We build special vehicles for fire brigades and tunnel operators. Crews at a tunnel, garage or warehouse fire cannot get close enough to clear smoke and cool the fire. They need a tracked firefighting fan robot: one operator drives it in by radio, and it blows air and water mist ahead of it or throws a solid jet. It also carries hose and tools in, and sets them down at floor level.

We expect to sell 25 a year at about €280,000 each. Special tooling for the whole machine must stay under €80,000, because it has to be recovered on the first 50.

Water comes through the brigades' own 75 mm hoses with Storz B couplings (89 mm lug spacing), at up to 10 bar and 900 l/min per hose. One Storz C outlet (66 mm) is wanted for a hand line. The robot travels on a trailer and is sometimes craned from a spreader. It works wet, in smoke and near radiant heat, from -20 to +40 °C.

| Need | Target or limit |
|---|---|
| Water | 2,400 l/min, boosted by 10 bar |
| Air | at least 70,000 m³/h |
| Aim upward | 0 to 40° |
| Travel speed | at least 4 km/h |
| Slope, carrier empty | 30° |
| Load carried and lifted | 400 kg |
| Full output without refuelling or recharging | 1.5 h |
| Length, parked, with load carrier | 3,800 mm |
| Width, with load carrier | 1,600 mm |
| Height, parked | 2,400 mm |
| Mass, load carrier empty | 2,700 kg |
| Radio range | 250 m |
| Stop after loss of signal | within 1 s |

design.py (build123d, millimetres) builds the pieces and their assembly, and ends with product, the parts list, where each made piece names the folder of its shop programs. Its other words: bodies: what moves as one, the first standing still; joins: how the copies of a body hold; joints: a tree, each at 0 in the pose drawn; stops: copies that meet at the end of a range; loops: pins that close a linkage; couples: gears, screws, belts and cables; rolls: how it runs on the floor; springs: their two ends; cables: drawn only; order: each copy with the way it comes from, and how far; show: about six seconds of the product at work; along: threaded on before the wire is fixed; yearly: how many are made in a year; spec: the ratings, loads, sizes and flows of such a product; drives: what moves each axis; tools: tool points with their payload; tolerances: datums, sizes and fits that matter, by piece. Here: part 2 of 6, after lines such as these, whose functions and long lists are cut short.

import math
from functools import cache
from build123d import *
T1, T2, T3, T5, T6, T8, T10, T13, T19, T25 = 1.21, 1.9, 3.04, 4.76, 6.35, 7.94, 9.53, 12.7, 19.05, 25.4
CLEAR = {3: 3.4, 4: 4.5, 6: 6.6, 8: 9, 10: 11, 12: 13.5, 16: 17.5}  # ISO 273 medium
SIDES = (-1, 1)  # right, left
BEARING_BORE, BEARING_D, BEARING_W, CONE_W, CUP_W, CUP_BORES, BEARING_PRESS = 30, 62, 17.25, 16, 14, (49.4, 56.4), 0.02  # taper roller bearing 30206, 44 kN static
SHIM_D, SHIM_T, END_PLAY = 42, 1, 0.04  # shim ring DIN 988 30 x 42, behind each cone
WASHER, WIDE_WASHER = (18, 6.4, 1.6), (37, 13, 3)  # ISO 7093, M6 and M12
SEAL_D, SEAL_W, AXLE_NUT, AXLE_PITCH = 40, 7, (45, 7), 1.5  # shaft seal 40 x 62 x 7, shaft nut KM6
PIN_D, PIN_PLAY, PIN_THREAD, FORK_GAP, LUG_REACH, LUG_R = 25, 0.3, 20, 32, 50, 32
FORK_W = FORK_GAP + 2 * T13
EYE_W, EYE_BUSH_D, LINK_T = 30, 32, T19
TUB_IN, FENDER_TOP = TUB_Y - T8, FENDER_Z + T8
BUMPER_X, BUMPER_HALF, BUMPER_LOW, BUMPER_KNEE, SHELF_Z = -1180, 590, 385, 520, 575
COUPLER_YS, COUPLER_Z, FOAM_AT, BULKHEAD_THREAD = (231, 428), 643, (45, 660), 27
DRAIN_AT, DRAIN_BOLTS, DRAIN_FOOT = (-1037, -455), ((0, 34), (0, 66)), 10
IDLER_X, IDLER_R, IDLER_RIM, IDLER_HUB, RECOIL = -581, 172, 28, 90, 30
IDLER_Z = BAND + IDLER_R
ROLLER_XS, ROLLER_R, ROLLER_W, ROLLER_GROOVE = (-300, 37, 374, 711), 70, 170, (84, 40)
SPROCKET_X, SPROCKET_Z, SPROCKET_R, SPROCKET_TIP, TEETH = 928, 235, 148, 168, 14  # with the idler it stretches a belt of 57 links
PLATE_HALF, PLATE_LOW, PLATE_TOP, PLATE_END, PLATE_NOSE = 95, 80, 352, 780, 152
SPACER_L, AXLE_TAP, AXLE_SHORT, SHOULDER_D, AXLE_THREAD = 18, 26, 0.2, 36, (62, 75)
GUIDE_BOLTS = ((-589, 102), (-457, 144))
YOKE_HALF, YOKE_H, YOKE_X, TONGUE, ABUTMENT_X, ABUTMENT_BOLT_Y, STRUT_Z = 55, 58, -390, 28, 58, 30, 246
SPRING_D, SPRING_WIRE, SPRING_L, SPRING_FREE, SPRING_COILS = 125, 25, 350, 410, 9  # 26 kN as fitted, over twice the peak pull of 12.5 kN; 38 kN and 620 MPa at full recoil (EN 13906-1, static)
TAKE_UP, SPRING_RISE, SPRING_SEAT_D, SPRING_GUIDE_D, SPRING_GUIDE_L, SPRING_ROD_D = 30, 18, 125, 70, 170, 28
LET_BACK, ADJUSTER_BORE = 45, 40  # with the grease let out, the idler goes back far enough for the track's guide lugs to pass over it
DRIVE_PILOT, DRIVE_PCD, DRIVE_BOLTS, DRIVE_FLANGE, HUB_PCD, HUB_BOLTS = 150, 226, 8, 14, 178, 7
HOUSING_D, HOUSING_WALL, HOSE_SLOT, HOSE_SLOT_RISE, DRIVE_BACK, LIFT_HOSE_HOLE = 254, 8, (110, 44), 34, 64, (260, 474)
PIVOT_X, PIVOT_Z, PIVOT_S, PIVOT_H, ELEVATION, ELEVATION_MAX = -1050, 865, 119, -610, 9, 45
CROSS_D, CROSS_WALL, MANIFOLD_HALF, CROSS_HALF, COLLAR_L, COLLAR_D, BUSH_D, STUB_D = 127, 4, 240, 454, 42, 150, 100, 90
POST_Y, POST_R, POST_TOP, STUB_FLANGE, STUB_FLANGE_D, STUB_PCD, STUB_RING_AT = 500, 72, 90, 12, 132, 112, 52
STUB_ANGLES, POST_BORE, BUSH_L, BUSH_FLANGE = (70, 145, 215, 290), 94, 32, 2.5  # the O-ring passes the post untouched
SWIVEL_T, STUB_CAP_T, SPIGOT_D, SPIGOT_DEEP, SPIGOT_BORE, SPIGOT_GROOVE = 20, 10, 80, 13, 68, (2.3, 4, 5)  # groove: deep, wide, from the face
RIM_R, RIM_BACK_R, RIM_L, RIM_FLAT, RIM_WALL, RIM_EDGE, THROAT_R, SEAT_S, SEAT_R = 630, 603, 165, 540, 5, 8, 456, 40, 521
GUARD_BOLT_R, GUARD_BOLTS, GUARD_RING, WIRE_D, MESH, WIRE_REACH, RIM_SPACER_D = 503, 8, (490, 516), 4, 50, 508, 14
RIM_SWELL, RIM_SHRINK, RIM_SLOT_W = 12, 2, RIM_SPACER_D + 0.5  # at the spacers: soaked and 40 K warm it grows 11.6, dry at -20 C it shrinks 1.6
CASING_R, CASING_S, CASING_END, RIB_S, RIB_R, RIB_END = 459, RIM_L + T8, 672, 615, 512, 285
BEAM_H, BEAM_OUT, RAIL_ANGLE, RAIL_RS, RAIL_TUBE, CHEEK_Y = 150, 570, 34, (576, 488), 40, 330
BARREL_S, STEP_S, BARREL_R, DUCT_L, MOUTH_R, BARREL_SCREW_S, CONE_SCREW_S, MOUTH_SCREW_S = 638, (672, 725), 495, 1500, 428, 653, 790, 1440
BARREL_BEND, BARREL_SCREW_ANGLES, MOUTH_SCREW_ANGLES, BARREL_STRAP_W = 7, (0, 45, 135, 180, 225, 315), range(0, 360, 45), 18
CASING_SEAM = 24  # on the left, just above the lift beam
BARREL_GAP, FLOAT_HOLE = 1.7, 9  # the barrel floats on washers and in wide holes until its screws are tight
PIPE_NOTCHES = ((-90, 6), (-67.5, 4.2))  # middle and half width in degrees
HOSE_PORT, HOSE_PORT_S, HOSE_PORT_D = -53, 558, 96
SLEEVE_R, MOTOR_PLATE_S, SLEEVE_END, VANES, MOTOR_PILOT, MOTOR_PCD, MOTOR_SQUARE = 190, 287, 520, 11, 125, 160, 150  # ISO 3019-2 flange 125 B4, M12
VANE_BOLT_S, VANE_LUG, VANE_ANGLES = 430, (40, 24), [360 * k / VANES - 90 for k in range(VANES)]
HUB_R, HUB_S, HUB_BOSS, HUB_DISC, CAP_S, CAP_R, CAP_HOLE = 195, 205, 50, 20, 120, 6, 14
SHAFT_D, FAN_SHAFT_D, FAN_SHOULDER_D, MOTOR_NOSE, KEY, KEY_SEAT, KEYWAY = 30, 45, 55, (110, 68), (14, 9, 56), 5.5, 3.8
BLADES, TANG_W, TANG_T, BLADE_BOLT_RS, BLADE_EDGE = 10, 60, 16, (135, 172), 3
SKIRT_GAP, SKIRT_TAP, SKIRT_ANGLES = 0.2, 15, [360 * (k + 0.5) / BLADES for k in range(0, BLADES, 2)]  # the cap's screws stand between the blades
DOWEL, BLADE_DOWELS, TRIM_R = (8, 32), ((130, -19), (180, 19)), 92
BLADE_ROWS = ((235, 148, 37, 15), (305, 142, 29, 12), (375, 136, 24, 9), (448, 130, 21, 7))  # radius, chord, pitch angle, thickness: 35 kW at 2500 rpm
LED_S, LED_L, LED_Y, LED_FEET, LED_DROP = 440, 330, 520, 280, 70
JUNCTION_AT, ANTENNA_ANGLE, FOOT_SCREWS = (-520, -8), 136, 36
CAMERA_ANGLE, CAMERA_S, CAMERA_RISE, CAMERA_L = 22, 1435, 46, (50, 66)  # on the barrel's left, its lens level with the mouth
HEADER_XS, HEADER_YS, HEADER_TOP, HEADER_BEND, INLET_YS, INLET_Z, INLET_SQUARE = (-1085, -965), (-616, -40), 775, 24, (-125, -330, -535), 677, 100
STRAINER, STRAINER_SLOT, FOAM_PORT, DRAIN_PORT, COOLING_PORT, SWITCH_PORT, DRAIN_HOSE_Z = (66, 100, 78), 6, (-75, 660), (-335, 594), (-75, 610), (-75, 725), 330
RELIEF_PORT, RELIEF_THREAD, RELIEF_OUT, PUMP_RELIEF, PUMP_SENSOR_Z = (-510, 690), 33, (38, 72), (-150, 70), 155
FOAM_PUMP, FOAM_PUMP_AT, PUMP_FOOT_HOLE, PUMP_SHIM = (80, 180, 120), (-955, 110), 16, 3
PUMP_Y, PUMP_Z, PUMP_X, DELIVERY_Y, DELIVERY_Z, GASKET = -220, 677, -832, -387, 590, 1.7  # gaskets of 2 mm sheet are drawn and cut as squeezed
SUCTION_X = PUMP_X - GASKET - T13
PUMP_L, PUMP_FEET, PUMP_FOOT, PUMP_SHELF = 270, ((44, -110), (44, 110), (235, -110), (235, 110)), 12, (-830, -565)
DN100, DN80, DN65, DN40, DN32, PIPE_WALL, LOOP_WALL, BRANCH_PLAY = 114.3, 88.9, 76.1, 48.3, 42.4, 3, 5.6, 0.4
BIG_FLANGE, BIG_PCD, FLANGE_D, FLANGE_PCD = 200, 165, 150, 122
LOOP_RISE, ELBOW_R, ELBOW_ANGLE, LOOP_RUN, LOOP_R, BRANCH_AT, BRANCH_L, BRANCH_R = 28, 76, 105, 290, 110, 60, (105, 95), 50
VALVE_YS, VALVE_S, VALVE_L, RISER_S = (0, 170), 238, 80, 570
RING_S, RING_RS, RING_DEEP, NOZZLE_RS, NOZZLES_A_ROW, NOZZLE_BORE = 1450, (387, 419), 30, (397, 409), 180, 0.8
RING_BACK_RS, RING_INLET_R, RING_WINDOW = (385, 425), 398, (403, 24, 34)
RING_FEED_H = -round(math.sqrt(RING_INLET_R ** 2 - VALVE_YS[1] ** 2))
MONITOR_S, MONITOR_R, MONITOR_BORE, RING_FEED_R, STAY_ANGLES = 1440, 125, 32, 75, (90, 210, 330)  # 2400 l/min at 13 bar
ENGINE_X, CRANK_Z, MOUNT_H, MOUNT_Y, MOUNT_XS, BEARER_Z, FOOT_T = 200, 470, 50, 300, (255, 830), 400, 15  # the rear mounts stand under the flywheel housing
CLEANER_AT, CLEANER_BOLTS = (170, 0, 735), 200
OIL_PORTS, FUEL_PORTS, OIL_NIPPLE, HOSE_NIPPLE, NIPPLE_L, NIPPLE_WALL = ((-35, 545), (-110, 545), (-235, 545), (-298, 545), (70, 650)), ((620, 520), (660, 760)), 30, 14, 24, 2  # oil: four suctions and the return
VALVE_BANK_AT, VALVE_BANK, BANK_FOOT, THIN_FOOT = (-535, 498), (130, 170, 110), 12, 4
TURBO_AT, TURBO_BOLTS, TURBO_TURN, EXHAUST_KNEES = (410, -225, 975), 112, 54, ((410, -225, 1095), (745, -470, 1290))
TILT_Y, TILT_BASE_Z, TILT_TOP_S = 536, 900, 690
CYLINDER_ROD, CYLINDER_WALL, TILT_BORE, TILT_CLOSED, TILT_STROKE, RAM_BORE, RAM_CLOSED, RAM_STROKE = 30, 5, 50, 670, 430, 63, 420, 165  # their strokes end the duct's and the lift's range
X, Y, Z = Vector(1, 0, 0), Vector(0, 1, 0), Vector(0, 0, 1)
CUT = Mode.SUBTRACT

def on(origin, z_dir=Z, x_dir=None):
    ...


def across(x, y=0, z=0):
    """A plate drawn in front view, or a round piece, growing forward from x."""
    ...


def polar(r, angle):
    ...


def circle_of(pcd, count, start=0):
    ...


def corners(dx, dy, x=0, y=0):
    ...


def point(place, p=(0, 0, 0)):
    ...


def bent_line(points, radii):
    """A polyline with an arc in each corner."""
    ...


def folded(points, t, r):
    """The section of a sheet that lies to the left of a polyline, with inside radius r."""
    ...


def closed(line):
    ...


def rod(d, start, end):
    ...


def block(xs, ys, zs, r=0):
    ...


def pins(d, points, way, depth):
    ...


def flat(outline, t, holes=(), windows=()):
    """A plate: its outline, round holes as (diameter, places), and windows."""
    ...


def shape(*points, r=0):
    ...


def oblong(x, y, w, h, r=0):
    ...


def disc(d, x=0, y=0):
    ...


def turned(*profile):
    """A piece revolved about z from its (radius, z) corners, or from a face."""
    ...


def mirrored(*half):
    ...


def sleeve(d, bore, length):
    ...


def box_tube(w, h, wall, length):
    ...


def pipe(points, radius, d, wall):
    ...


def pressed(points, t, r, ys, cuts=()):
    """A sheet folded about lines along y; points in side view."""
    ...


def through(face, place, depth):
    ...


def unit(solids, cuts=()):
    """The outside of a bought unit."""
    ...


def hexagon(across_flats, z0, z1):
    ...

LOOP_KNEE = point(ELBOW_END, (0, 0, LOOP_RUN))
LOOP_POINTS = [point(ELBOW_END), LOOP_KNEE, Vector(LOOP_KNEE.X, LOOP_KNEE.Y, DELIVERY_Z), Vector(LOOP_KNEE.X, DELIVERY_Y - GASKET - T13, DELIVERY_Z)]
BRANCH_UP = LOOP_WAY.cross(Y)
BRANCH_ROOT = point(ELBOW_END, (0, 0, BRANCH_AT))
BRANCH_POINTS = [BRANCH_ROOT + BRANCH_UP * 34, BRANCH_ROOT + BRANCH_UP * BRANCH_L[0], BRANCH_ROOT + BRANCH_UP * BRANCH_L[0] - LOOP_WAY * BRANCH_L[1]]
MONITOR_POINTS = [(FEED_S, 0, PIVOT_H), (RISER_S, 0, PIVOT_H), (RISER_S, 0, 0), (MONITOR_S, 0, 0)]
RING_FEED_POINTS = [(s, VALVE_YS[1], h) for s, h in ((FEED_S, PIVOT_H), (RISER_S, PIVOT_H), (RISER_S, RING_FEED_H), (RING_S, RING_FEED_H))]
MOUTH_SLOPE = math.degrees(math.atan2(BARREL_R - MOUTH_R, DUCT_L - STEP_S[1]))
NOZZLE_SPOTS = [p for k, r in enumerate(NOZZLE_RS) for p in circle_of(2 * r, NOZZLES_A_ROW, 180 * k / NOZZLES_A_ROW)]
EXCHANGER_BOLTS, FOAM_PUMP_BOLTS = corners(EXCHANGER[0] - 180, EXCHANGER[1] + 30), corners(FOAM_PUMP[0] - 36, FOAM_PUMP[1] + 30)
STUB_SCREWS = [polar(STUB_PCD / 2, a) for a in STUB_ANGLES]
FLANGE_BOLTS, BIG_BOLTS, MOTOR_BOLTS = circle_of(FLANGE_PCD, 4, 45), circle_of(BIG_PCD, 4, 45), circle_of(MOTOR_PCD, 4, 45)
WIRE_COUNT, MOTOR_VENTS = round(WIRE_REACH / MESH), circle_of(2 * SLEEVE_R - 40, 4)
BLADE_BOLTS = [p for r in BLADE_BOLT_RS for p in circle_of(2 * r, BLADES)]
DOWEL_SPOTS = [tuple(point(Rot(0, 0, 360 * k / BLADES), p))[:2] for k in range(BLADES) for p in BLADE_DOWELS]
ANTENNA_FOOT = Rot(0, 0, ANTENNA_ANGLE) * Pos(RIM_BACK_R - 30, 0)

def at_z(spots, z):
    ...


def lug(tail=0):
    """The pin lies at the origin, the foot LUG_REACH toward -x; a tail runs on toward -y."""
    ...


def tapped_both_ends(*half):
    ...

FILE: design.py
@cache
def make_roller_axle():  # its ends stay inside the spacers, so that the bolts clamp spacers, cones and shims on its shoulders
    r, end, shoulder = BEARING_BORE / 2, PLATE_HALF - AXLE_SHORT, PLATE_HALF - SPACER_L - CONE_W - SHIM_T
    return tapped_both_ends((r - 0.8, end), (r, end - 0.8), (r, shoulder), (SHOULDER_D / 2, shoulder))


def bearing_seat(half):
    """From the through bore out to the wheel's face: the cup lies on the shoulder, the seal flush with the face."""
    r, shoulder = (BEARING_D - BEARING_PRESS) / 2, half - SEAL_W - 1 - BEARING_W - END_PLAY / 2
    return (25, shoulder), (r, shoulder), (r, half - 1), (r + 0.4, half)


@cache
def make_roller():
    half, (gap, neck) = ROLLER_W / 2, ROLLER_GROOVE
    return turned(*mirrored(*bearing_seat(half), (ROLLER_R - 2, half), (ROLLER_R, half - 2), (ROLLER_R, gap / 2), (neck, gap / 2)))


@cache
def make_idler():
    half = IDLER_HUB / 2
    return turned(*mirrored(*bearing_seat(half), (44, half), (45, half - 1), (45, IDLER_RIM / 2 + 8), (53, IDLER_RIM / 2), (IDLER_R - 3, IDLER_RIM / 2), (IDLER_R, IDLER_RIM / 2 - 3)))


@cache
def make_idler_axle():  # its nuts clamp yoke and cones, its ends run in the guides
    r, end, thread = BEARING_BORE / 2, TONGUE / 2, AXLE_THREAD[1]
    return turned(*mirrored((0, PLATE_HALF - 0.5), (end - 1, PLATE_HALF - 0.5), (end, PLATE_HALF - 1.5), (end, thread), (r, thread - 1)))


@cache
def make_axle_nut():
    d, high = AXLE_NUT
    return flat(disc(d), high, [(BEARING_BORE, [(0, 0)])], [Rot(0, 0, a) * oblong(d / 2, 0, 4, 5) for a in range(0, 360, 90)])


@cache
def make_axle_spacer():  # the seal runs on it
    r, bore = SEAL_D / 2, BEARING_BORE / 2 + 0.1
    return turned((bore, 0), (r, 0), (r, SPACER_L - 4), (r - 1.6, SPACER_L), (bore, SPACER_L))


@cache
def make_idler_sleeve():  # with the shims, it holds the cones apart against the nuts
    return sleeve(SHOULDER_D, BEARING_BORE + 0.2, 2 * (YOKE_HALF - SPACER_L - CONE_W - SHIM_T))


@cache
def make_bearing_shim():  # each wheel is gauged with its cups pressed home, and its two shims are picked (0.8 to 1.4 each, by 0.05) for 0.01 to 0.06 of end play
    return sleeve(SHIM_D, BEARING_BORE + 0.1, SHIM_T)


@cache
def make_bearing_inner_ring():
    r, front = BEARING_BORE / 2, BEARING_W - CONE_W
    small, large = ((CUP_BORES[0] + (CUP_BORES[1] - CUP_BORES[0]) * z / CUP_W) / 2 - 0.04 for z in (2.5, CUP_W))
    return turned((r, front), (19, front), (19, 2.5), (small, 2.5), (large, CUP_W), (22.5, CUP_W), (22.5, BEARING_W), (r + 1, BEARING_W), (r, BEARING_W - 1))


@cache
def make_bearing_outer_ring():
    r = BEARING_D / 2
    return turned((CUP_BORES[0] / 2, 0), (r - 1, 0), (r, 1), (r, CUP_W), (CUP_BORES[1] / 2, CUP_W))


@cache
def make_wheel_seal():  # its air side lies on z = 0; dust lip and spring are left out
    r, rim = SEAL_D / 2, BEARING_D / 2
    return turned((r + 1.5, 0), (rim - 0.7, 0), (rim, 0.7), (rim, SEAL_W - 0.7), (rim - 0.7, SEAL_W), (rim - 3, SEAL_W), (rim - 3, 2), (r + 2.5, 2), (r + 2.5, SEAL_W - 0.4), (r + 1.6, SEAL_W - 0.4), (r, SEAL_W - 2))


@cache
def make_yoke_arm():
    with BuildPart() as arm:
        with BuildSketch():
            Circle(YOKE_H / 2)
            add(oblong((YOKE_X - IDLER_X) / 2, 0, YOKE_X - IDLER_X, YOKE_H))
            Circle(BEARING_BORE / 2 + 0.15, mode=CUT)
        extrude(amount=T10)
    return arm.part


@cache
def make_yoke_plate():
    with BuildPart() as plate:
        with BuildSketch():
            Rectangle(2 * (YOKE_HALF + T10 + 10), YOKE_H)
            Rectangle(2 * PLATE_HALF - 1, TONGUE)  # tongues that run in the guides
            with Locations((0, SPRING_RISE)):
                Circle(SPRING_SEAT_D / 2)
                Circle(CLEAR[12] / 2, mode=CUT)
        extrude(amount=T19)
    return plate.part


@cache
def make_idler_guide():
    gap, start, end = TONGUE + 0.8, IDLER_X - TAKE_UP, YOKE_X + T19 + LET_BACK
    with BuildPart() as guide:
        with BuildSketch():
            add(shape((-620, 80), (-565, 80), (-425, 125), (-385, 186), (end + 20, 186), (end + 20, 245), (-430, 270), (-648, 270), (-648, 160)))
            add([disc(gap, start, IDLER_Z), oblong((start + end) / 2, IDLER_Z, end - start, gap)], mode=CUT)
            with Locations(*GUIDE_BOLTS):
                Circle(6, mode=CUT)
        extrude(amount=T19)
    return guide.part


@cache
def make_recoil_spring():
    return sleeve(SPRING_D, SPRING_D - 2 * SPRING_WIRE, SPRING_L)


ADJUSTER_L = ABUTMENT_X - YOKE_X - T19 - SPRING_L
ADJUSTER_TAPS = [(s * ABUTMENT_BOLT_Y, 0, 0) for s in SIDES]


@cache
def make_grease_cylinder():  # its piston stands as set for the track's slack
    end, ram = -ADJUSTER_L - SPRING_GUIDE_L, ADJUSTER_BORE / 2
    body = turned((0, 0), (ram, 0), (ram, 12 - ADJUSTER_L), (SPRING_SEAT_D / 2, 12 - ADJUSTER_L), (SPRING_SEAT_D / 2, -ADJUSTER_L), (SPRING_GUIDE_D / 2, -ADJUSTER_L), (SPRING_GUIDE_D / 2, end), (0, end))
    room = [rod(40.2, (0, 0, end + 10), (0, 0, end + RECOIL + 25)), rod(SPRING_ROD_D + 0.2, (0, 0, end), (0, 0, end + 10))]
    valve = [rod(14, (0, 20, -9), (0, 84, -9)), rod(10, (0, 75, -9), (0, 75, -62))]  # its nipple stands behind the outer plate's slot
    return unit([body, block((-42, 42), (-22, 22), (-18, 0)), *valve], room + pins(10, ADJUSTER_TAPS, -Z, 18))


@cache
def make_spring_rod():  # its head keeps the spring's preload off the track, and ends the recoil
    head = SPRING_L - SPRING_GUIDE_L + 10
    return unit([turned((0, 0), (SPRING_ROD_D / 2, 0), (SPRING_ROD_D / 2, head), (20, head), (20, head + 15), (0, head + 15))], [rod(12, (0, 0, 0), (0, 0, 20))])


@cache
def make_sprocket():
    step = 360 / TEETH
    tooth = shape(*(polar(r, a) for r, a in ((SPROCKET_R - 8, -6.6), (SPROCKET_TIP, -2), (SPROCKET_TIP, 2), (SPROCKET_R - 8, 6.6))), r=3)
    return flat([disc(2 * SPROCKET_R), *(Rot(0, 0, k * step) * tooth for k in range(TEETH))], T19, [(DRIVE_PILOT + 0.1, [(0, 0)]), (CLEAR[10], circle_of(HUB_PCD, HUB_BOLTS))])


SPROCKET_SEAT = PLATE_HALF - T19 / 2


@cache
def make_travel_drive_case():
    body = turned((0, -DRIVE_BACK), (67, -DRIVE_BACK), (70, 3 - DRIVE_BACK), (70, -T10 - 2), (DRIVE_PILOT / 2, -T10), (DRIVE_PILOT / 2, 0), (125, 0), (125, DRIVE_FLANGE), (88, DRIVE_FLANGE), (88, 58), (50, 58), (50, 150), (0, 150))
    return unit([body], pins(CLEAR[10], at_z(circle_of(DRIVE_PCD, DRIVE_BOLTS), 0), Z, DRIVE_FLANGE))


@cache
def make_travel_drive_hub():
    r = DRIVE_PILOT / 2
    body = turned((50.05, 58.1), (88, 58.1), (88, 64), (99, 64), (99, SPROCKET_SEAT), (r, SPROCKET_SEAT), (r, 172), (r - 8, 182), (20, 186), (0, 186), (0, 150.1), (50.05, 150.1))
    return unit([body], pins(10, at_z(circle_of(HUB_PCD, HUB_BOLTS), SPROCKET_SEAT), -Z, 19))


# Duct

def rim_body(inset):
    """The intake rim's outside, or with inset its hollow; x across, y up, z along the duct."""
    profile = ((THROAT_R + inset, RIM_L - inset, 8), (THROAT_R + inset, SEAT_S + inset, 30), (SEAT_R + inset, SEAT_S + inset, -4), (SEAT_R + inset, inset, 22),
               (RIM_R - inset, inset, 26), (RIM_R - inset, SEAT_S + 5, 40), (RIM_BACK_R - inset + inset * 0.2, RIM_L - inset, 12))
    ring = [Vector(r, s) for r, s, _ in profile]
    middle = (ring[0] + ring[-1]) / 2
    with BuildPart() as body:
        with BuildSketch(Plane.XZ):
            add(Face(bent_line([middle, *ring, middle], [abs(r - inset) for *_, r in profile])))
        revolve(axis=Axis.Z)
        add(block((-700, 700), (RIM_FLAT - inset, 700), (-10, 200)), mode=CUT)
        fillet(body.faces().sort_by(Axis.Y)[-1].edges(), RIM_EDGE - inset)
        r, h = CROSS_D / 2 + 9 + inset, PIVOT_H + 5  # room for the cross tube, 14 on the side that swells toward it
        add([rod(2 * r, (-700, h, PIVOT_S), (700, h, PIVOT_S)), block((-700, 700), (h - r, h + r), (PIVOT_S, 200))], mode=CUT)
        recess = body.faces(Select.LAST).filter_by(lambda f: abs(f.normal_at().X) < 1e-6 and f.geom_type in (GeomType.PLANE, GeomType.CYLINDER) and f.center().Z < RIM_L - inset - 1)
        fillet([e for e in recess.edges() if sum(e in f.edges() for f in recess) == 1], RIM_EDGE - inset)
    return body.part


@cache
def make_intake_rim():  # it slides on its spacers in radial slots, which keep it centred as it swells, moulded hollow
    with BuildPart() as rim:
        add(rim_body(0))
        add(rim_body(RIM_WALL), mode=CUT)
        with BuildSketch(Plane.XY.offset(SEAT_S - 1)) as slots:
            with PolarLocations(GUARD_BOLT_R + (RIM_SHRINK - RIM_SWELL) / 2, GUARD_BOLTS):
                SlotCenterToCenter(RIM_SWELL + RIM_SHRINK, RIM_SLOT_W)
        extrude(slots.sketch, amount=RIM_L, mode=CUT)
    return rim.part


@cache
def make_rim_spacer():  # passes both of the rim's walls, so that the guard's screws tighten on metal
    return sleeve(RIM_SPACER_D, RIM_SPACER_D - 5, RIM_L - SEAT_S)


def wire_half(k):
    return round(math.sqrt(WIRE_REACH ** 2 - ((k - 0.5) * MESH) ** 2))


@cache
def make_guard_ring():  # the level wires lie in its slots, the upright ones on its face
    slots = [oblong(0, s * (k - 0.5) * MESH, 2 * wire_half(k) + 0.4, WIRE_D + 0.1) for k in range(1, WIRE_COUNT + 1) for s in SIDES]
    return flat(disc(2 * GUARD_RING[1]), T5, [(2 * GUARD_RING[0], [(0, 0)]), (CLEAR[8], circle_of(2 * GUARD_BOLT_R, GUARD_BOLTS))], slots)


@cache
def guard_wire(k):
    """The k-th wire from the middle."""
    with BuildPart() as wire:
        Cylinder(WIRE_D / 2, 2 * wire_half(k))
    return wire.part


@cache
def make_rear_flange():
    feet = [point(ANTENNA_FOOT, (0, s * FOOT_SCREWS / 2)) for s in SIDES] + [(JUNCTION_AT[0], JUNCTION_AT[1] + s * FOOT_SCREWS / 2 + 60) for s in SIDES]
    with BuildPart() as flange:
        with BuildSketch():
            Circle(RIM_BACK_R - 3)
            Rectangle(2 * RIM_R, 2 * (RIM_FLAT - 8), mode=Mode.INTERSECT)
            Circle(CASING_R - T3, mode=CUT)
            with Locations(*circle_of(2 * GUARD_BOLT_R, GUARD_BOLTS)):
                Circle(4, mode=CUT)
            with Locations(*feet):
                Circle(3, mode=CUT)
        extrude(amount=T8)
    return flange.part


def radial(angle, r, z):
    """On a shell about z: x along the shell, z outward."""
    return Rot(0, 0, angle) * on((r, 0, z), X, Z)


@cache
def make_fan_casing():
    with BuildPart() as casing:
        with Locations(Rot(0, 0, CASING_SEAM)):
            add(sleeve(2 * CASING_R, 2 * (CASING_R - T3), CASING_END - CASING_S))
        for angle, half in PIPE_NOTCHES:  # the risers come in from the front
            add(through(shape((0, 0), polar(500, angle - half), polar(500, angle + half)), Pos(0, 0, RISER_S - CASING_S - 42), 200), mode=CUT)
        add([through(disc(CLEAR[6]), radial(a, CASING_R - 8, BARREL_SCREW_S - CASING_S), 12) for a in BARREL_SCREW_ANGLES], mode=CUT)
        add([through(disc(CLEAR[10]), radial(a, CASING_R - 8, VANE_BOLT_S - CASING_S), 12) for a in VANE_ANGLES], mode=CUT)
        add(through(disc(HOSE_PORT_D), radial(HOSE_PORT, CASING_R - 12, HOSE_PORT_S - CASING_S), 16), mode=CUT)  # fan hoses
    return casing.part


@cache
def make_tilt_lug():  # its tail bears on the front rib
    return lug(TILT_TOP_S - RIB_S - T10)


@cache
def make_front_rib():
    with BuildPart() as rib:
        with BuildSketch():
            Circle(RIB_R)
            add(shape((0, BEAM_H), (RIB_R - 10, 30), (BEAM_OUT, BEAM_H - 25), (BEAM_OUT, BEAM_H)))
            add(shape((RIB_END, BEAM_H), (RIB_END, -RIB_R), (BEAM_OUT, -RIB_R), (BEAM_OUT, BEAM_H)), mode=Mode.INTERSECT)
            Circle(CASING_R + 0.2, mode=CUT)
        extrude(amount=T10)
    return rib.part


@cache
def make_lift_beam():
    skin = math.sqrt(CASING_R ** 2 - BEAM_H ** 2) + 0.1
    outline = shape((CASING_S, skin), (RIB_S + T10 + 5, skin), (RIB_S + T10 + 5, 470), (TILT_TOP_S + 42, 495), (TILT_TOP_S + 42, BEAM_OUT + 4), (CASING_S, BEAM_OUT + 4))
    return flat(outline, T10, [(CLEAR[6], [(LED_S + s * LED_FEET / 2, LED_Y) for s in SIDES])])


RAIL_SLOPE = math.degrees(math.atan2(RAIL_RS[0] - RAIL_RS[1], RIB_S - CASING_S))
RAIL_L = math.hypot(RAIL_RS[0] - RAIL_RS[1], RIB_S - CASING_S)


@cache
def make_cradle_rail():
    with BuildPart() as rail:
        with Locations((0, 0, -20)):
            add(box_tube(RAIL_TUBE, RAIL_TUBE, 3, RAIL_L + 40))
        split(bisect_by=Plane(Rot(0, RAIL_SLOPE, 0)), keep=Keep.TOP)
        split(bisect_by=Plane(Pos(0, 0, RAIL_L) * Rot(0, RAIL_SLOPE, 0)), keep=Keep.BOTTOM)
    return rail.part


@cache
def make_cradle_cheek():
    outline = shape((PIVOT_S, PIVOT_H - 74), (PIVOT_S + 35, PIVOT_H - 74), (RIB_S, -385), (RIB_S, -330), (CASING_S, -330), (CASING_S, PIVOT_H + 74), (PIVOT_S, PIVOT_H + 74))
    return flat(outline, T10, [(CROSS_D + 0.4, [(PIVOT_S, PIVOT_H)])], [shape((240, -550), (510, -395), (240, -395), r=20)])


@cache
def make_motor_plate():
    return flat(disc(2 * SLEEVE_R), T13, [(MOTOR_PILOT, [(0, 0)]), (12, MOTOR_BOLTS), (CLEAR[8], MOTOR_VENTS)])


@cache
def make_motor_sleeve():
    return sleeve(2 * SLEEVE_R, 2 * (SLEEVE_R - T3), SLEEVE_END - MOTOR_PLATE_S - T13)


VANE_LUG_R = CASING_R - T3 - 0.16 - T10


@cache
def make_guide_vane():
    tip, notch = CASING_R - T3 - 0.1, oblong(VANE_BOLT_S, VANE_LUG_R + T10, VANE_LUG[0], 2 * T10)
    return flat(shape((MOTOR_PLATE_S + 20, SLEEVE_R), (SLEEVE_END - 10, SLEEVE_R), (SLEEVE_END - 20, tip), (MOTOR_PLATE_S + 50, tip)), T5, windows=[notch])


@cache
def make_vane_lug():  # its bolt draws the casing round about the fan before the vanes are welded
    return flat(oblong(0, 0, *VANE_LUG), T10, [(10, [(0, 0)])])


BARREL_LINE = ((MOUTH_R - 12, DUCT_L), (MOUTH_R, DUCT_L), (BARREL_R, STEP_S[1]), (CASING_R + BARREL_GAP + T3, STEP_S[0]), (CASING_R + BARREL_GAP + T3, BARREL_S))


def on_cone(angle, s):
    """On the barrel's cone: x toward the mouth, z outward."""
    return radial(angle, MOUTH_R + (DUCT_L - s) * math.tan(math.radians(MOUTH_SLOPE)), s) * Rot(0, MOUTH_SLOPE, 0)


def mouth_screw(angle):
    return on_cone(angle, MOUTH_SCREW_S)


@cache
def make_barrel():
    holes = [radial(a, BARREL_LINE[-1][0], BARREL_SCREW_S) for a in BARREL_SCREW_ANGLES] + [mouth_screw(a) for a in MOUTH_SCREW_ANGLES]
    close = [on_cone(a, CONE_SCREW_S) for a in BARREL_SCREW_ANGLES] + [on_cone(CAMERA_ANGLE, CAMERA_S) * Pos(*p) for p in CAMERA_TAPS]
    cuts = [through(disc(d), at * Pos(0, 0, -6), 9) for d, places in ((FLOAT_HOLE, holes), (CLEAR[6], close)) for at in places]
    return unit([turned(folded(BARREL_LINE[::-1], T3, BARREL_BEND))], cuts)


@cache
def make_barrel_strap():  # screwed into the barrel's shoulder; its tail slides into the casing and takes the screw through the neck
    tail, head = radial(0, CASING_R - T3 - 0.1, BARREL_SCREW_S), on_cone(0, CONE_SCREW_S) * Pos(0, 0, -T3 - 0.1)
    line = [point(at, (x, 0)) for at, xs in ((tail, (-16, 42)), (head, (-34, 16))) for x in xs]
    return pressed([(p.X, p.Z) for p in line], T8, 10, (-BARREL_STRAP_W / 2, BARREL_STRAP_W / 2), [through(disc(6), at * Pos(0, 0, -T8 - 1), T8 + 2) for at in (tail, head)])


@cache
def make_barrel_lug():
    end = point(mouth_screw(0).inverse(), (RING_BACK_RS[1], 0, RING_S)).X
    return flat(oblong((end - 16) / 2, 0, end + 16, 18), T8, [(6, [(0, 0)])])

def hydraulic_motor(length, nose=(), room=()):
    """A bent-axis piston motor; its flange seats on z = 0 and its shaft points to -z."""
    barrel = rod(104, (0, 0, 70), (0, -55, length - 25))
    body = turned((0, -9), (MOTOR_PILOT / 2 - 0.02, -9), (MOTOR_PILOT / 2 - 0.02, 0), (48, 0), (48, 85), (0, 85))
    flange = through(oblong(0, 0, MOTOR_SQUARE, MOTOR_SQUARE, 16), Pos(), 14)
    return unit([body, barrel, flange, *nose], [*pins(14, at_z(MOTOR_BOLTS, 0), Z, 14), rod(40.1, (0, 0, -9), (0, 0, 55)), *room])


@cache
def make_fan_motor_case():  # the bearing in its nose takes the rotor's weight, thrust and gyroscopic moment
    d, length = MOTOR_NOSE
    return hydraulic_motor(205, [rod(d, (0, 0, -length), (0, 0, 0))], [rod(FAN_SHOULDER_D + 0.1, (0, 0, -length), (0, 0, -8.9))])


MOTOR_S = MOTOR_PLATE_S + T13
SHAFT_SHOULDER, SHAFT_END = HUB_S + HUB_DISC - MOTOR_S, HUB_S - HUB_BOSS + 3 - MOTOR_S
KEY_S = MOTOR_S + (SHAFT_SHOULDER + SHAFT_END) / 2


def key_shape(grow):
    return through(oblong(0, 0, KEY[2] + grow, KEY[0] + grow, KEY[0] / 2 - 0.01), Pos(), KEY[1])


@cache
def make_fan_motor_shaft():
    r, shoulder = FAN_SHAFT_D / 2, FAN_SHOULDER_D / 2
    body = turned((0, 54.9), (20, 54.9), (20, -9), (shoulder, -9), (shoulder, SHAFT_SHOULDER), (r, SHAFT_SHOULDER), (r, SHAFT_END + 1), (r - 1, SHAFT_END), (0, SHAFT_END))
    return unit([body], [rod(12, (0, 0, SHAFT_END), (0, 0, SHAFT_END + 34)), key_shape(0).moved(radial(0, r - KEY_SEAT, KEY_S - MOTOR_S))])


@cache
def make_parallel_key():  # DIN 6885 A
    return unit([key_shape(0)])


@cache
def make_fan_hub():  # a light press fit; blades are paired by weight, and the rotor is balanced to G6.3, cap on, with screws in the inner ring of holes
    r = FAN_SHAFT_D / 2 - 0.015
    body = turned((r + 0.5, -HUB_BOSS), (44, -HUB_BOSS), (45, 1 - HUB_BOSS), (45, -20), (65, 0), (HUB_R - 1, 0), (HUB_R, 1), (HUB_R, HUB_DISC - 1), (HUB_R - 1, HUB_DISC),
                  (r + 0.5, HUB_DISC), (r, HUB_DISC - 0.5), (r, 0.5 - HUB_BOSS))
    holes = pins(10, at_z(BLADE_BOLTS + circle_of(2 * TRIM_R, BLADES), 0), Z, HUB_DISC) + pins(DOWEL[0], at_z(DOWEL_SPOTS, 0), Z, HUB_DISC)
    holes += [through(disc(6), radial(a, HUB_R - SKIRT_TAP, HUB_DISC / 2), SKIRT_TAP + 1) for a in SKIRT_ANGLES]
    return unit([body], [block((0, FAN_SHAFT_D / 2 + KEYWAY), (-KEY[0] / 2, KEY[0] / 2), (-HUB_BOSS, HUB_DISC)), *holes])


@cache
def make_blade_dowel():  # ISO 2338; two place each blade and take its pull of 19 kN
    r, length = DOWEL[0] / 2, DOWEL[1]
    return turned((0, 0), (r - 0.4, 0), (r, 1.6), (r, length - 1.6), (r - 0.4, length), (0, length))


@cache
def make_clamp_ring():
    return flat(disc(2 * HUB_R - 8), T8, [(2 * BLADE_BOLT_RS[0] - 40, [(0, 0)]), (CLEAR[10], BLADE_BOLTS)])


def blade_sections():
    """For each radius: three points across the back and three across the face; x is the radius, z the duct's axis."""
    rows = [(r, TANG_W / 2, 0, -TANG_T / 2, TANG_T / 2, TANG_T / 2) for r in (BLADE_BOLT_RS[0] - 20, HUB_R + 3)]
    for r, chord, angle, thick in BLADE_ROWS:
        half, rise = polar(chord / 2, angle)
        rows.append((r, half, rise, -0.05 * chord - thick * 0.6, -0.05 * chord + thick * 0.6, BLADE_EDGE / 2))
    return [[[Vector(r, -w, -rise + s * edge), Vector(r, 0, middle), Vector(r, w, rise + s * edge)] for s, middle in ((-1, back), (1, face))] for r, w, rise, back, face, edge in rows]


def curve(points):
    return Edge.make_bezier(points[0], points[1] * 2 - (points[0] + points[2]) / 2, points[2])


@cache
def make_fan_blade():
    with BuildPart() as blade:
        sections = [Face(Wire([curve(back), Edge.make_line(back[2], face[2]), curve(face[::-1]), Edge.make_line(face[0], back[0])])) for back, face in blade_sections()]
        loft(sections, ruled=True)
        add(pins(CLEAR[10], [(r, 0, -TANG_T) for r in BLADE_BOLT_RS], Z, 2 * TANG_T) + pins(DOWEL[0], at_z(BLADE_DOWELS, -TANG_T), Z, 2 * TANG_T), mode=CUT)
    return blade.part


SKIRT_R, SKIRT_SCREW_S = HUB_R + SKIRT_GAP + T2, HUB_S + HUB_DISC / 2
CAP_LINE = ((CAP_HOLE / 2, 0), (105, 0), (117, 10), (150, 10), (160, 20), (HUB_R - 8, 24), (SKIRT_R, 50), (SKIRT_R, SKIRT_SCREW_S - CAP_S + 9))


@cache
def make_hub_cap():  # the hub's bolt clamps its middle, and its skirt is screwed to the hub's rim
    return unit([turned(folded(CAP_LINE, T2, CAP_R))], [through(disc(CLEAR[6]), radial(a, HUB_R - 2, SKIRT_SCREW_S - CAP_S), 6) for a in SKIRT_ANGLES])


@cache
def make_hub_spacer():  # the cap's seat
    length, bore, spigot = HUB_S - HUB_BOSS - CAP_S - T2, CLEAR[12] / 2, FAN_SHAFT_D / 2 - 0.06
    return turned((bore, 0), (29.5, 0), (30, 0.5), (30, length), (spigot, length), (spigot, length + 1.5), (spigot - 0.5, length + 2), (bore, length + 2))


@cache
def make_cross_tube():
    return sleeve(CROSS_D, CROSS_D - 2 * CROSS_WALL, CROSS_HALF - MANIFOLD_HALF)


@cache
def make_water_manifold():  # the cross tube's middle is a length of its own
    with BuildPart() as tube:
        with Locations((0, 0, -MANIFOLD_HALF)):
            add(sleeve(CROSS_D, CROSS_D - 2 * CROSS_WALL, 2 * MANIFOLD_HALF))
        add([rod(DN65 + BRANCH_PLAY, (0, 0, y), (CROSS_D, 0, y)) for y in VALVE_YS], mode=CUT)
    return tube.part


@cache
def make_pivot_collar():  # both are bored in one line after the duct is welded
    r, bore = COLLAR_D / 2, BUSH_D / 2
    return turned((bore, 0), (CROSS_D / 2, 0), (CROSS_D / 2, 20), (r - 1, 28), (r, 29), (r, COLLAR_L - 1), (r - 1, COLLAR_L), (bore + 0.6, COLLAR_L), (bore, COLLAR_L - 0.6))


@cache
def make_pivot_bush():  # a 20 degree lead-in takes the O-ring
    r, bore = BUSH_D / 2 + 0.045, STUB_D / 2 + 0.04
    return turned((bore, -BUSH_L), (r - 0.6, -BUSH_L), (r, 1 - BUSH_L), (r, 0), (62, 0), (62, BUSH_FLANGE), (bore + 1.1, BUSH_FLANGE), (bore, BUSH_FLANGE - 3))


@cache
def make_stub_axle():  # a 20 degree lead-in takes the spigot's O-ring
    r, seat, bore, end, groove, socket, floor = STUB_D / 2 - 0.08, POST_BORE / 2 - 0.03, 36, -T25 - BUSH_L - 2, 41.7, SPIGOT_D / 2, STUB_FLANGE - SPIGOT_DEEP - 1
    body = turned((bore, end), (r - 1, end), (r, end + 2), (r, -STUB_RING_AT + 2), (groove, -STUB_RING_AT + 2), (groove, -STUB_RING_AT + 7.4), (r, -STUB_RING_AT + 7.4),
                  (r, -T25), (seat - 1, -T25), (seat, 1 - T25), (seat, 0), (STUB_FLANGE_D / 2, 0), (STUB_FLANGE_D / 2, STUB_FLANGE),
                  (socket + 0.9, STUB_FLANGE), (socket, STUB_FLANGE - 2.5), (socket, floor), (bore, floor))
    return unit([body], pins(CLEAR[8], at_z(STUB_SCREWS, 0), Z, STUB_FLANGE))


@cache
def make_swivel_ring():  # ORING 82x4
    with BuildPart() as ring:
        Torus(43, 2)
    return ring.part


def spigoted(t, inner, outer):
    """A flange that is screwed to a stub axle metal to metal, and seals by an O-ring on its spigot; inner and outer are its bore's radii."""
    r, rim, (deep, wide, land) = SPIGOT_D / 2 - 0.05, STUB_FLANGE_D / 2, SPIGOT_GROOVE
    floor = SPIGOT_D / 2 - deep
    body = turned((inner, -SPIGOT_DEEP), (r - 0.6, -SPIGOT_DEEP), (r, 1 - SPIGOT_DEEP), (r, -land - wide), (floor, -land - wide), (floor, -land), (r, -land), (r, 0), (rim, 0), (rim, t - 1), (rim - 1, t), (outer, t), (inner, 0))
    return unit([body], pins(CLEAR[8], at_z(STUB_SCREWS, 0), Z, t))


@cache
def make_stub_cap():
    return spigoted(STUB_CAP_T, 0, 0)


@cache
def make_swivel_flange():
    return spigoted(SWIVEL_T, SPIGOT_BORE / 2, DN80 / 2 - LOOP_WALL)


@cache
def make_spigot_ring():  # ORING 75x3, squeezed 23 %
    with BuildPart() as ring:
        Torus(39, 1.5)
    return ring.part


def cylinder_eye(x, way):
    return unit([rod(50, (x, -EYE_W / 2, 0), (x, EYE_W / 2, 0)), block((x, x + way * 36), (-EYE_W / 2, EYE_W / 2), (-14, 14))], [rod(PIN_D + 0.1, (x, -EYE_W, 0), (x, EYE_W, 0))])


def cylinder_barrel(bore, shut, stroke, valve_x, tail=()):
    """Pin at the origin, rod toward +x; the oil line and the load-holding valve lie toward +z."""
    front, r = shut - 48, bore / 2 + CYLINDER_WALL
    line = [rod(10, (valve_x, 0, r + 22), (front - 40, 0, r + 22)), rod(20, (front - 40, 0, 0), (front - 40, 0, r + 30)), block((valve_x - 25, valve_x + 25), (-18, 18), (0, r + 34), 3)]
    clamp = block(((valve_x + front) / 2 - 60, (valve_x + front) / 2 - 40), (-10, 10), (0, r + 32))
    return unit([cylinder_eye(0, 1), rod(2 * r, (36, 0, 0), (front, 0, 0)), *line, clamp, *tail], [rod(bore, (52, 0, 0), (107 + stroke, 0, 0)), rod(CYLINDER_ROD + 0.1, (100, 0, 0), (front, 0, 0))])


def cylinder_rod(bore, shut):
    return unit([cylinder_eye(0, -1), rod(CYLINDER_ROD, (-36, 0, 0), (52 - shut, 0, 0)), rod(bore - 0.1, (52 - shut, 0, 0), (107 - shut, 0, 0))])


@cache
def make_tilt_cylinder_barrel():
    x, line, end = 270, TILT_BORE / 2 + CYLINDER_WALL + 22, 138  # the line's tail and test coupling end short of the loop pipe
    return cylinder_barrel(TILT_BORE, TILT_CLOSED, TILT_STROKE, 215, [rod(9, (x, 0, line), (x, 0, end)), hexagon(14, end - 22, end - 6).moved(Pos(x, 0))])


@cache
def make_tilt_cylinder_rod():
    return cylinder_rod(TILT_BORE, TILT_CLOSED)


@cache
def make_lift_cylinder_barrel():
    return cylinder_barrel(RAM_BORE, RAM_CLOSED, RAM_STROKE, 85)


@cache
def make_lift_cylinder_rod():
    return cylinder_rod(RAM_BORE, RAM_CLOSED)


PIN_GRIP, PIN_SCREW, PIN_HEAD, PIN_FLATS = FORK_W - 0.2, 28, (36, 8), 30  # the nut nips the fork


@cache
def make_clevis_pin():
    r, m, head, high = (PIN_D - PIN_PLAY) / 2, PIN_THREAD / 2, PIN_HEAD[0] / 2, PIN_HEAD[1]
    body = turned((0, high), (head - 1, high), (head, high - 1), (head, 0), (r, 0), (r, 0.8 - PIN_GRIP), (r - 0.8, -PIN_GRIP), (m - 1.8, -PIN_GRIP), (m - 1.8, -PIN_GRIP - 5), (m, -PIN_GRIP - 5),
                  (m, 1.6 - PIN_GRIP - PIN_SCREW), (m - 1.6, -PIN_GRIP - PIN_SCREW), (0, -PIN_GRIP - PIN_SCREW))
    return unit([body], [block((-head, head), (s * PIN_FLATS / 2, s * (head + 1)), (0, high)) for s in SIDES])


@cache
def make_pin_nut():  # ISO 7040 M20
    return unit([hexagon(30, 0, 18), turned((0, 18), (14.1, 18), (12, 24), (0, 24))], [rod(PIN_THREAD, (0, 0, 0), (0, 0, 24))])


@cache
def make_led_bar():
    feet = [block((s * LED_FEET / 2 - 14, s * LED_FEET / 2 + 14), (-12, 12), (-LED_DROP, 0)) for s in SIDES]
    return unit([block((-LED_L / 2, LED_L / 2), (-26, 26), (-LED_DROP - 22, -LED_DROP + 22), 10), *feet], pins(6, [(s * LED_FEET / 2, 0, 0) for s in SIDES], -Z, 14))


@cache
def make_junction_box():
    body = block((-22, 26), (-45, 42), (85, 170), 5)
    return unit([body, block((-12, 12), (-10, 90), (0, 6)), block((-10, 10), (-10, 14), (0, 90)), rod(34, (2, 0, 168), (2, 0, 176))], pins(CLEAR[6], [(0, 60 + s * FOOT_SCREWS / 2, 0) for s in SIDES], Z, 6))


CAMERA_TAPS = [(s * FOOT_SCREWS / 2, 0, 0) for s in SIDES]


@cache
def make_camera():
    back, front = CAMERA_L
    body = [block((-FOOT_SCREWS / 2 - 12, FOOT_SCREWS / 2 + 12), (-12, 12), (0, CAMERA_RISE)), rod(60, (-back, 0, CAMERA_RISE), (front + 6, 0, CAMERA_RISE))]
    return unit(body, [rod(54, (front, 0, CAMERA_RISE), (front + 6, 0, CAMERA_RISE)), *pins(6, CAMERA_TAPS, Z, 12)])


@cache
def make_antenna():
    reach, back = 57, -120
    up = Vector(*polar(1, 83 - ANTENNA_ANGLE), -0.13)
    root = Vector(reach + 32, 0, back)  # clear of the rim when that has swollen
    parts = [block((-12, reach + 6), (-28, 28), (0, 6)), block((reach + 2, reach + 6), (-22, 22), (-40, 6)), rod(8, (reach + 4, 0, -36), root), Solid.make_sphere(19, Plane(root + up * 4), -90, 90),
             rod(24, root, root + up * 45), rod(10, root, root + up * 85), rod(5, root, root + up * 205)]
    return unit(parts, pins(CLEAR[6], [(0, s * FOOT_SCREWS / 2, 0) for s in SIDES], Z, 6))


# Water

INLET_BOLTS, HEADER_FRONT = corners(INLET_SQUARE, INLET_SQUARE), HEADER_XS[1] + T13


def inlet_face(t, hole, bore=70):
    return flat(oblong(0, 0, INLET_SQUARE + 22, INLET_SQUARE + 22, 10), t, [(bore, [(0, 0)]), (hole, INLET_BOLTS)])


@cache
def make_inlet_pad():  # welded all round, so that no thread reaches the water
    return inlet_face(T10, 8)


@cache
def make_inlet_gasket():
    return inlet_face(GASKET, CLEAR[8], STRAINER[2] + 1)


@cache
def make_header_channel():  # for 10 bar at the inlets; its relief valve opens at 12
    cuts = pins(70, [(HEADER_XS[0] - 1, y, INLET_Z) for y in INLET_YS], X, 15)
    return pressed(((HEADER_XS[1], HEADER_TOP), (HEADER_XS[0], HEADER_TOP), (HEADER_XS[0], SHELF_Z), (HEADER_XS[1], SHELF_Z)), T13, HEADER_BEND, HEADER_YS, cuts)


@cache
def make_header_front():
    return flat(oblong(sum(HEADER_YS) / 2, (SHELF_Z + HEADER_TOP) / 2, HEADER_YS[1] - HEADER_YS[0], HEADER_TOP - SHELF_Z), T13,
                [(DN100 - 2 * PIPE_WALL, [(PUMP_Y, PUMP_Z)]), (HOSE_NIPPLE - 2 * NIPPLE_WALL, [FOAM_PORT, DRAIN_PORT, COOLING_PORT]), (12, [SWITCH_PORT]), (RELIEF_THREAD, [RELIEF_PORT])])


@cache
def make_header_end():
    line = bent_line(((HEADER_FRONT, HEADER_TOP), (HEADER_XS[0], HEADER_TOP), (HEADER_XS[0], SHELF_Z), (HEADER_FRONT, SHELF_Z)), HEADER_BEND + T13)
    return flat(closed(line), T8)


@cache
def make_strainer():  # a basket behind each inlet; it comes out, with what it caught, when the inlet is unscrewed
    (d, length, flange), t = STRAINER, 1.4  # its flange is thinner than the squeezed gasket
    basket = turned((0, -length), (d / 2, -length), (d / 2, 0), (flange / 2, 0), (flange / 2, t), (d / 2 - t, t), (d / 2 - t, t - length), (0, t - length))
    slots = [block((d / 2 - 4, d / 2 + 1), (-STRAINER_SLOT / 2, STRAINER_SLOT / 2), (6 - length, -24)).moved(Rot(0, 0, a)) for a in range(0, 360, 20)]
    return unit([basket], slots)


@cache
def make_pressure_switch():
    return unit([hexagon(24, 0, 22), rod(22, (0, 0, 22), (0, 0, 50)), rod(12, (0, 0, -12), (0, 0, 0))])


@cache
def make_pressure_sensor():
    return unit([hexagon(22, 0, 12), rod(20, (0, 0, 12), (0, 0, 50)), rod(12, (0, 0, -12), (0, 0, 0))])


def relief_valve():
    """It screws in at z = 0 and blows off toward +x."""
    reach, z = RELIEF_OUT
    return unit([rod(RELIEF_THREAD, (0, 0, -12), (0, 0, 0)), hexagon(46, 0, 16), rod(44, (0, 0, 16), (0, 0, 95)), rod(30, (0, 0, 95), (0, 0, 118)), rod(36, (0, 0, z), (reach, 0, z))])


@cache
def make_inlet_relief_valve():
    return relief_valve()


@cache
def make_delivery_relief_valve():
    return relief_valve()


@cache
def make_foam_pump():
    wide, long, high = FOAM_PUMP
    foot, holes = footed(FOAM_PUMP, FOAM_PUMP_BOLTS, THIN_FOOT)
    return unit([foot, block((-wide / 2, wide / 2), (-long / 2, -10), (0, high)), rod(wide, (0, -10, 70), (0, long / 2, 70))], holes)


def storz(lugs, bore, z):
    """A Storz coupling head with this lug spacing, its face at z."""
    r = lugs / 2
    head = turned((bore / 2, z - 42), (r + 12, z - 42), (r + 18, z - 34), (r + 18, z - 22), (r + 15, z - 20), (r + 18, z - 18), (r + 18, z), (r + 9, z), (r + 9, z - 10), (r - 3, z - 10), (r - 3, z - 2), (bore / 2, z - 2))
    return [head, *(block((r, r + 10), (-14, 14), (z - 12, z + 12)).moved(Rot(0, 0, a)) for a in (0, 180)), *(block((r + 12, r + 22), (-4, 4), (z - 34, z - 2)).moved(Rot(0, 0, a)) for a in (90, 270))]


@cache
def make_hose_inlet():  # Storz B
    body = turned((35, 0), (44, 0), (44, 41), (32, 41), (32, 33), (35, 29))
    poppet = [turned((0, 11), (24, 11), (24, 17), (7, 27), (7, 69), (0, 73)), block((-36, 36), (-3, 3), (9, 19))]
    return unit([body, *storz(89, 64, 83), *poppet, inlet_face(10, CLEAR[8])])


@cache
def make_suction_pipe():  # a bellows, which takes up where the pump stands
    r, bore, length = DN100 / 2, DN100 / 2 - PIPE_WALL, SUCTION_X - HEADER_FRONT
    folds = [p for z in range(22, 80, 13) for p in ((r, z), (r + 9, z + 2), (r + 9, z + 7), (r, z + 9))]
    return turned((bore, 0), (r, 0), *folds, (r, length), (bore, length))


@cache
def make_suction_flange():
    return flat(disc(BIG_FLANGE), T13, [(DN100 - 2 * PIPE_WALL, [(0, 0)]), (CLEAR[12], BIG_BOLTS)])


@cache
def make_suction_gasket():
    return flat(disc(BIG_FLANGE), GASKET, [(DN100 - 2 * PIPE_WALL, [(0, 0)]), (CLEAR[12], BIG_BOLTS)])


@cache
def make_flange_gasket():
    return flat(disc(FLANGE_D - 4), GASKET, [(DN80 - 2 * PIPE_WALL, [(0, 0)]), (CLEAR[10], FLANGE_BOLTS)])


def pipe_flange(d):
    return flat(disc(FLANGE_D), T13, [(d - 2 * PIPE_WALL, [(0, 0)]), (CLEAR[10], FLANGE_BOLTS)])


@cache
def make_delivery_flange():
    return pipe_flange(DN80)


@cache
def make_valve_flange():
    return pipe_flange(DN65)


@cache
def make_ring_feed_flange():
    return pipe_flange(DN40)


OUTLET = Vector(LOOP_KNEE.X - PUMP_X, DELIVERY_Y - PUMP_Y, DELIVERY_Z - PUMP_Z)
PUMP_BASE = FENDER_TOP + T13 + PUMP_SHIM - PUMP_Z
RELIEF_BOSS, SENSOR_BOSS = Vector(OUTLET.X, *PUMP_RELIEF), Vector(OUTLET.X, 0, PUMP_SENSOR_Z)
PUMP_TAPS = ((12, [(0, *p) for p in BIG_BOLTS], X, 20), (10, [OUTLET + Vector(a, 0, b) for a, b in FLANGE_BOLTS], Y, 16), (12, [(PUMP_L, *p) for p in MOTOR_BOLTS], -X, 20),
             (12, [SENSOR_BOSS], -Z, 14), (RELIEF_THREAD, [RELIEF_BOSS], Y, 14))


@cache
def make_water_pump_casing():  # on shims and in wide holes, it is set to the loop pipe before its feet are tightened
    x = OUTLET.X
    casing = turned((0, 0), (100, 0), (100, 20), (66, 20), (66, x - 60), (125, x - 52), (148, x - 30), (148, x + 30), (125, x + 52), (60, x + 60), (60, PUMP_L - 20), (96, PUMP_L - 20), (96, PUMP_L), (0, PUMP_L)).moved(across(0))
    outlet = [rod(100, OUTLET + Y * 150, OUTLET), rod(FLANGE_D, OUTLET, OUTLET + Y * 16), rod(56, RELIEF_BOSS, RELIEF_BOSS + Y * 60), rod(32, SENSOR_BOSS, SENSOR_BOSS - Z * 15)]
    foot = [block((24, PUMP_L - 12), (-130, 130), (PUMP_BASE, PUMP_BASE + PUMP_FOOT)), block((x - 30, PUMP_L - 30), (-25, 25), (PUMP_BASE, 0))]
    ways = [rod(DN100 - 2 * PIPE_WALL, (0, 0, 0), (x, 0, 0)), rod(270, (x - 30, 0, 0), (x + 30, 0, 0)), rod(DN80 - 8, OUTLET + Y * 150, OUTLET), rod(40.1, (x, 0, 0), (PUMP_L, 0, 0)), rod(MOTOR_PILOT, (PUMP_L - 10, 0, 0), (PUMP_L, 0, 0))]
    ways += [rod(25, RELIEF_BOSS, RELIEF_BOSS + Y * 65), rod(4, SENSOR_BOSS, SENSOR_BOSS - Z * 25)]
    holes = [p for d, spots, way, deep in PUMP_TAPS for p in pins(d, spots, way, deep)] + pins(PUMP_FOOT_HOLE, at_z(PUMP_FEET, PUMP_BASE), Z, PUMP_FOOT)
    return unit([casing, *outlet, *foot], ways + holes)


@cache
def make_pump_shim():  # peeled to height
    return sleeve(*WIDE_WASHER[:2], PUMP_SHIM)


@cache
def make_water_pump_impeller():
    x = OUTLET.X
    vanes = [through(folded(((45, 0), (85, 30), (100, 62)), 5, 40), Rot(0, 0, a) * Pos(0, 0, x - 20), 42) for a in range(0, 360, 60)]
    return unit([turned((0, x - 5), (20, x + 5), (30, x + 20), (122, x + 20), (122, x + 29.5), (20, x + 29.5), (20, PUMP_L - 20), (0, PUMP_L - 20)), *vanes], [rod(SHAFT_D, (0, 0, PUMP_L - 70), (0, 0, PUMP_L))])


@cache
def make_pump_motor_case():
    return hydraulic_motor(170)


@cache
def make_pump_motor_shaft():  # splined end
    return turned((0, 54.9), (20, 54.9), (20, -20), (SHAFT_D / 2 + 0.01, -20), (SHAFT_D / 2 + 0.01, -65), (0, -65))


@cache
def make_swivel_elbow():
    with BuildPart() as elbow:
        with BuildSketch():
            Circle(DN80 / 2)
            Circle(DN80 / 2 - LOOP_WALL, mode=CUT)
        revolve(axis=Axis((ELBOW_R, 0, 0), Y), revolution_arc=ELBOW_ANGLE)
    return elbow.part


@cache
def make_loop_pipe():
    return unit([pipe(LOOP_POINTS, LOOP_R, DN80, LOOP_WALL)], [rod(DN32 + BRANCH_PLAY, BRANCH_ROOT, BRANCH_ROOT + BRANCH_UP * 50)])


@cache
def make_branch_pipe():
    return pipe(BRANCH_POINTS, BRANCH_R, DN32, PIPE_WALL)


@cache
def make_outlet_valve_body():  # Storz C
    body = turned((18.2, 0), (DN32 / 2, 0), (DN32 / 2, 8), (30, 18), (30, 52), (26, 62), (26, 72), (18.2, 72))
    return unit([body, *storz(66, 36.4, 112), rod(34, (24, 0, 36), (48, 0, 36)), rod(10, (40, 0, 36), (72, 0, 36))], [rod(36.4, (0, 0, 0), (0, 0, 72))])


@cache
def make_outlet_valve_wheel():
    with BuildPart() as wheel:
        with Locations((0, 0, 6)):
            Torus(36, 5)
        add([rod(20, (0, 0, 0), (0, 0, 12)), *(block((5, 35), (-3, 3), (4, 8)).moved(Rot(0, 0, a)) for a in range(36, 360, 72))])
    return wheel.part


VALVE_STUB_S = PIVOT_S + 44


@cache
def make_valve_stub():
    return sleeve(DN65, DN65 - 2 * PIPE_WALL, VALVE_S - GASKET - T13 - VALVE_STUB_S)


@cache
def make_selector_valve():
    body = [sleeve(FLANGE_D - 4, 65, VALVE_L), rod(36, (0, 60, VALVE_L / 2), (0, 90, VALVE_L / 2)), block((-48, 48), (80, 135), (4, VALVE_L - 4), 6)]
    return unit(body, pins(10, at_z(FLANGE_BOLTS, 0), Z, 22) + pins(10, at_z(FLANGE_BOLTS, VALVE_L), -Z, 22))


@cache
def make_monitor_pipe():
    return pipe(MONITOR_POINTS, MONITOR_R, DN65, PIPE_WALL)


@cache
def make_ring_feed_pipe():
    return pipe(RING_FEED_POINTS, RING_FEED_R, DN40, PIPE_WALL)


@cache
def make_monitor_nozzle():
    r = DN65 / 2
    return turned((r - PIPE_WALL, 0), (r, 0), (r, 12), (24, 70), (24, 95), (MONITOR_BORE / 2, 95), (MONITOR_BORE / 2, 72))


@cache
def make_ring_stay():
    return flat(shape((RING_S - 65, DN65 / 2), (MONITOR_S - 8, DN65 / 2), (RING_S, RING_RS[0] - 20), (RING_S, RING_RS[1] - 8), (RING_S - 30, RING_RS[1] - 8)), T5)


@cache
def make_ring_back():
    middle, wide, long = RING_WINDOW
    with BuildPart() as back:
        with BuildSketch():
            Circle(RING_BACK_RS[1])
            Circle(RING_BACK_RS[0], mode=CUT)
            add(disc(DN40 + 5, VALVE_YS[1], RING_FEED_H))  # an ear for the feed pipe
            add(Rot(0, 0, math.degrees(math.atan2(RING_FEED_H, VALVE_YS[1]))) * oblong(middle, 0, wide, long, 11), mode=CUT)
        extrude(amount=T5)
    return back.part


@cache
def make_ring_inner_band():
    return sleeve(2 * (RING_RS[0] + T3), 2 * RING_RS[0], RING_DEEP)


@cache
def make_ring_outer_band():
    return sleeve(2 * RING_RS[1], 2 * (RING_RS[1] - T3), RING_DEEP)


@cache
def make_ring_face():
    with BuildPart() as plate:
        with BuildSketch():
            add(Face(disc(2 * RING_RS[1]).outer_wire(), [disc(2 * RING_RS[0]).outer_wire(), *(disc(8, *p).outer_wire() for p in NOZZLE_SPOTS)]))
        extrude(amount=T6)
    return plate.part


@cache
def make_mist_nozzle():
    return unit([hexagon(10, 0, 8), rod(8, (0, 0, -6), (0, 0, 0))], [rod(NOZZLE_BORE, (0, 0, -6), (0, 0, 8))])


def bulkhead_fitting(*profile):
    return turned((8, -20), (BULKHEAD_THREAD / 2, -20), (BULKHEAD_THREAD / 2, 0), *profile, (8, profile[-1][1]))


@cache
def make_long_coupler():
    return bulkhead_fitting((24, 0), (24, 8), (18, 8), (18, 40), (21, 42), (21, 95), (17, 98), (17, 130), (20, 132), (20, 165))


@cache
def make_short_coupler():
    return bulkhead_fitting((24, 0), (24, 8), (19, 8), (19, 70), (27, 74), (27, 110), (22, 115))


@cache
def make_foam_inlet():
    return bulkhead_fitting((32, 0), (32, 30), (46, 36), (46, 62), (40, 68))


@cache
def make_bulkhead_nut():
    return unit([hexagon(36, 0, 9)], [rod(BULKHEAD_THREAD, (0, 0, 0), (0, 0, 9))])


@cache
def make_drain_valve():  # Storz, 44 lug spacing
    tilt = Pos(0, 0, -32) * Rot(125, 0, 20)
    body = [block((-16, 16), (-18, 78), (-DRAIN_FOOT, 0)), rod(30, (0, 0, -34), (0, 0, -4)), Solid.make_sphere(20, Plane((0, 0, -32)), -90, 90), *(s.moved(tilt) for s in (rod(32, (0, 0, 0), (0, 0, 30)), *storz(44, 20, 68)))]
    return unit(body, pins(CLEAR[6], at_z(DRAIN_BOLTS, -DRAIN_FOOT), Z, DRAIN_FOOT))


# Power pack and controls

FOOT_Z = BEARER_Z + T13 + MOUNT_H - CRANK_Z
ENGINE_FEET = [(x - ENGINE_X, s * MOUNT_Y) for x in MOUNT_XS for s in SIDES]
TURBO = Vector(TURBO_AT) - Vector(ENGINE_X, 0, CRANK_Z)
CLEANER_PAD = Vector(CLEANER_AT) - Vector(ENGINE_X, 0, CRANK_Z)
FLYWHEEL_X, COMPRESSOR_XS = 40, (-105, -50)  # the turbo's compressor faces the air cleaner
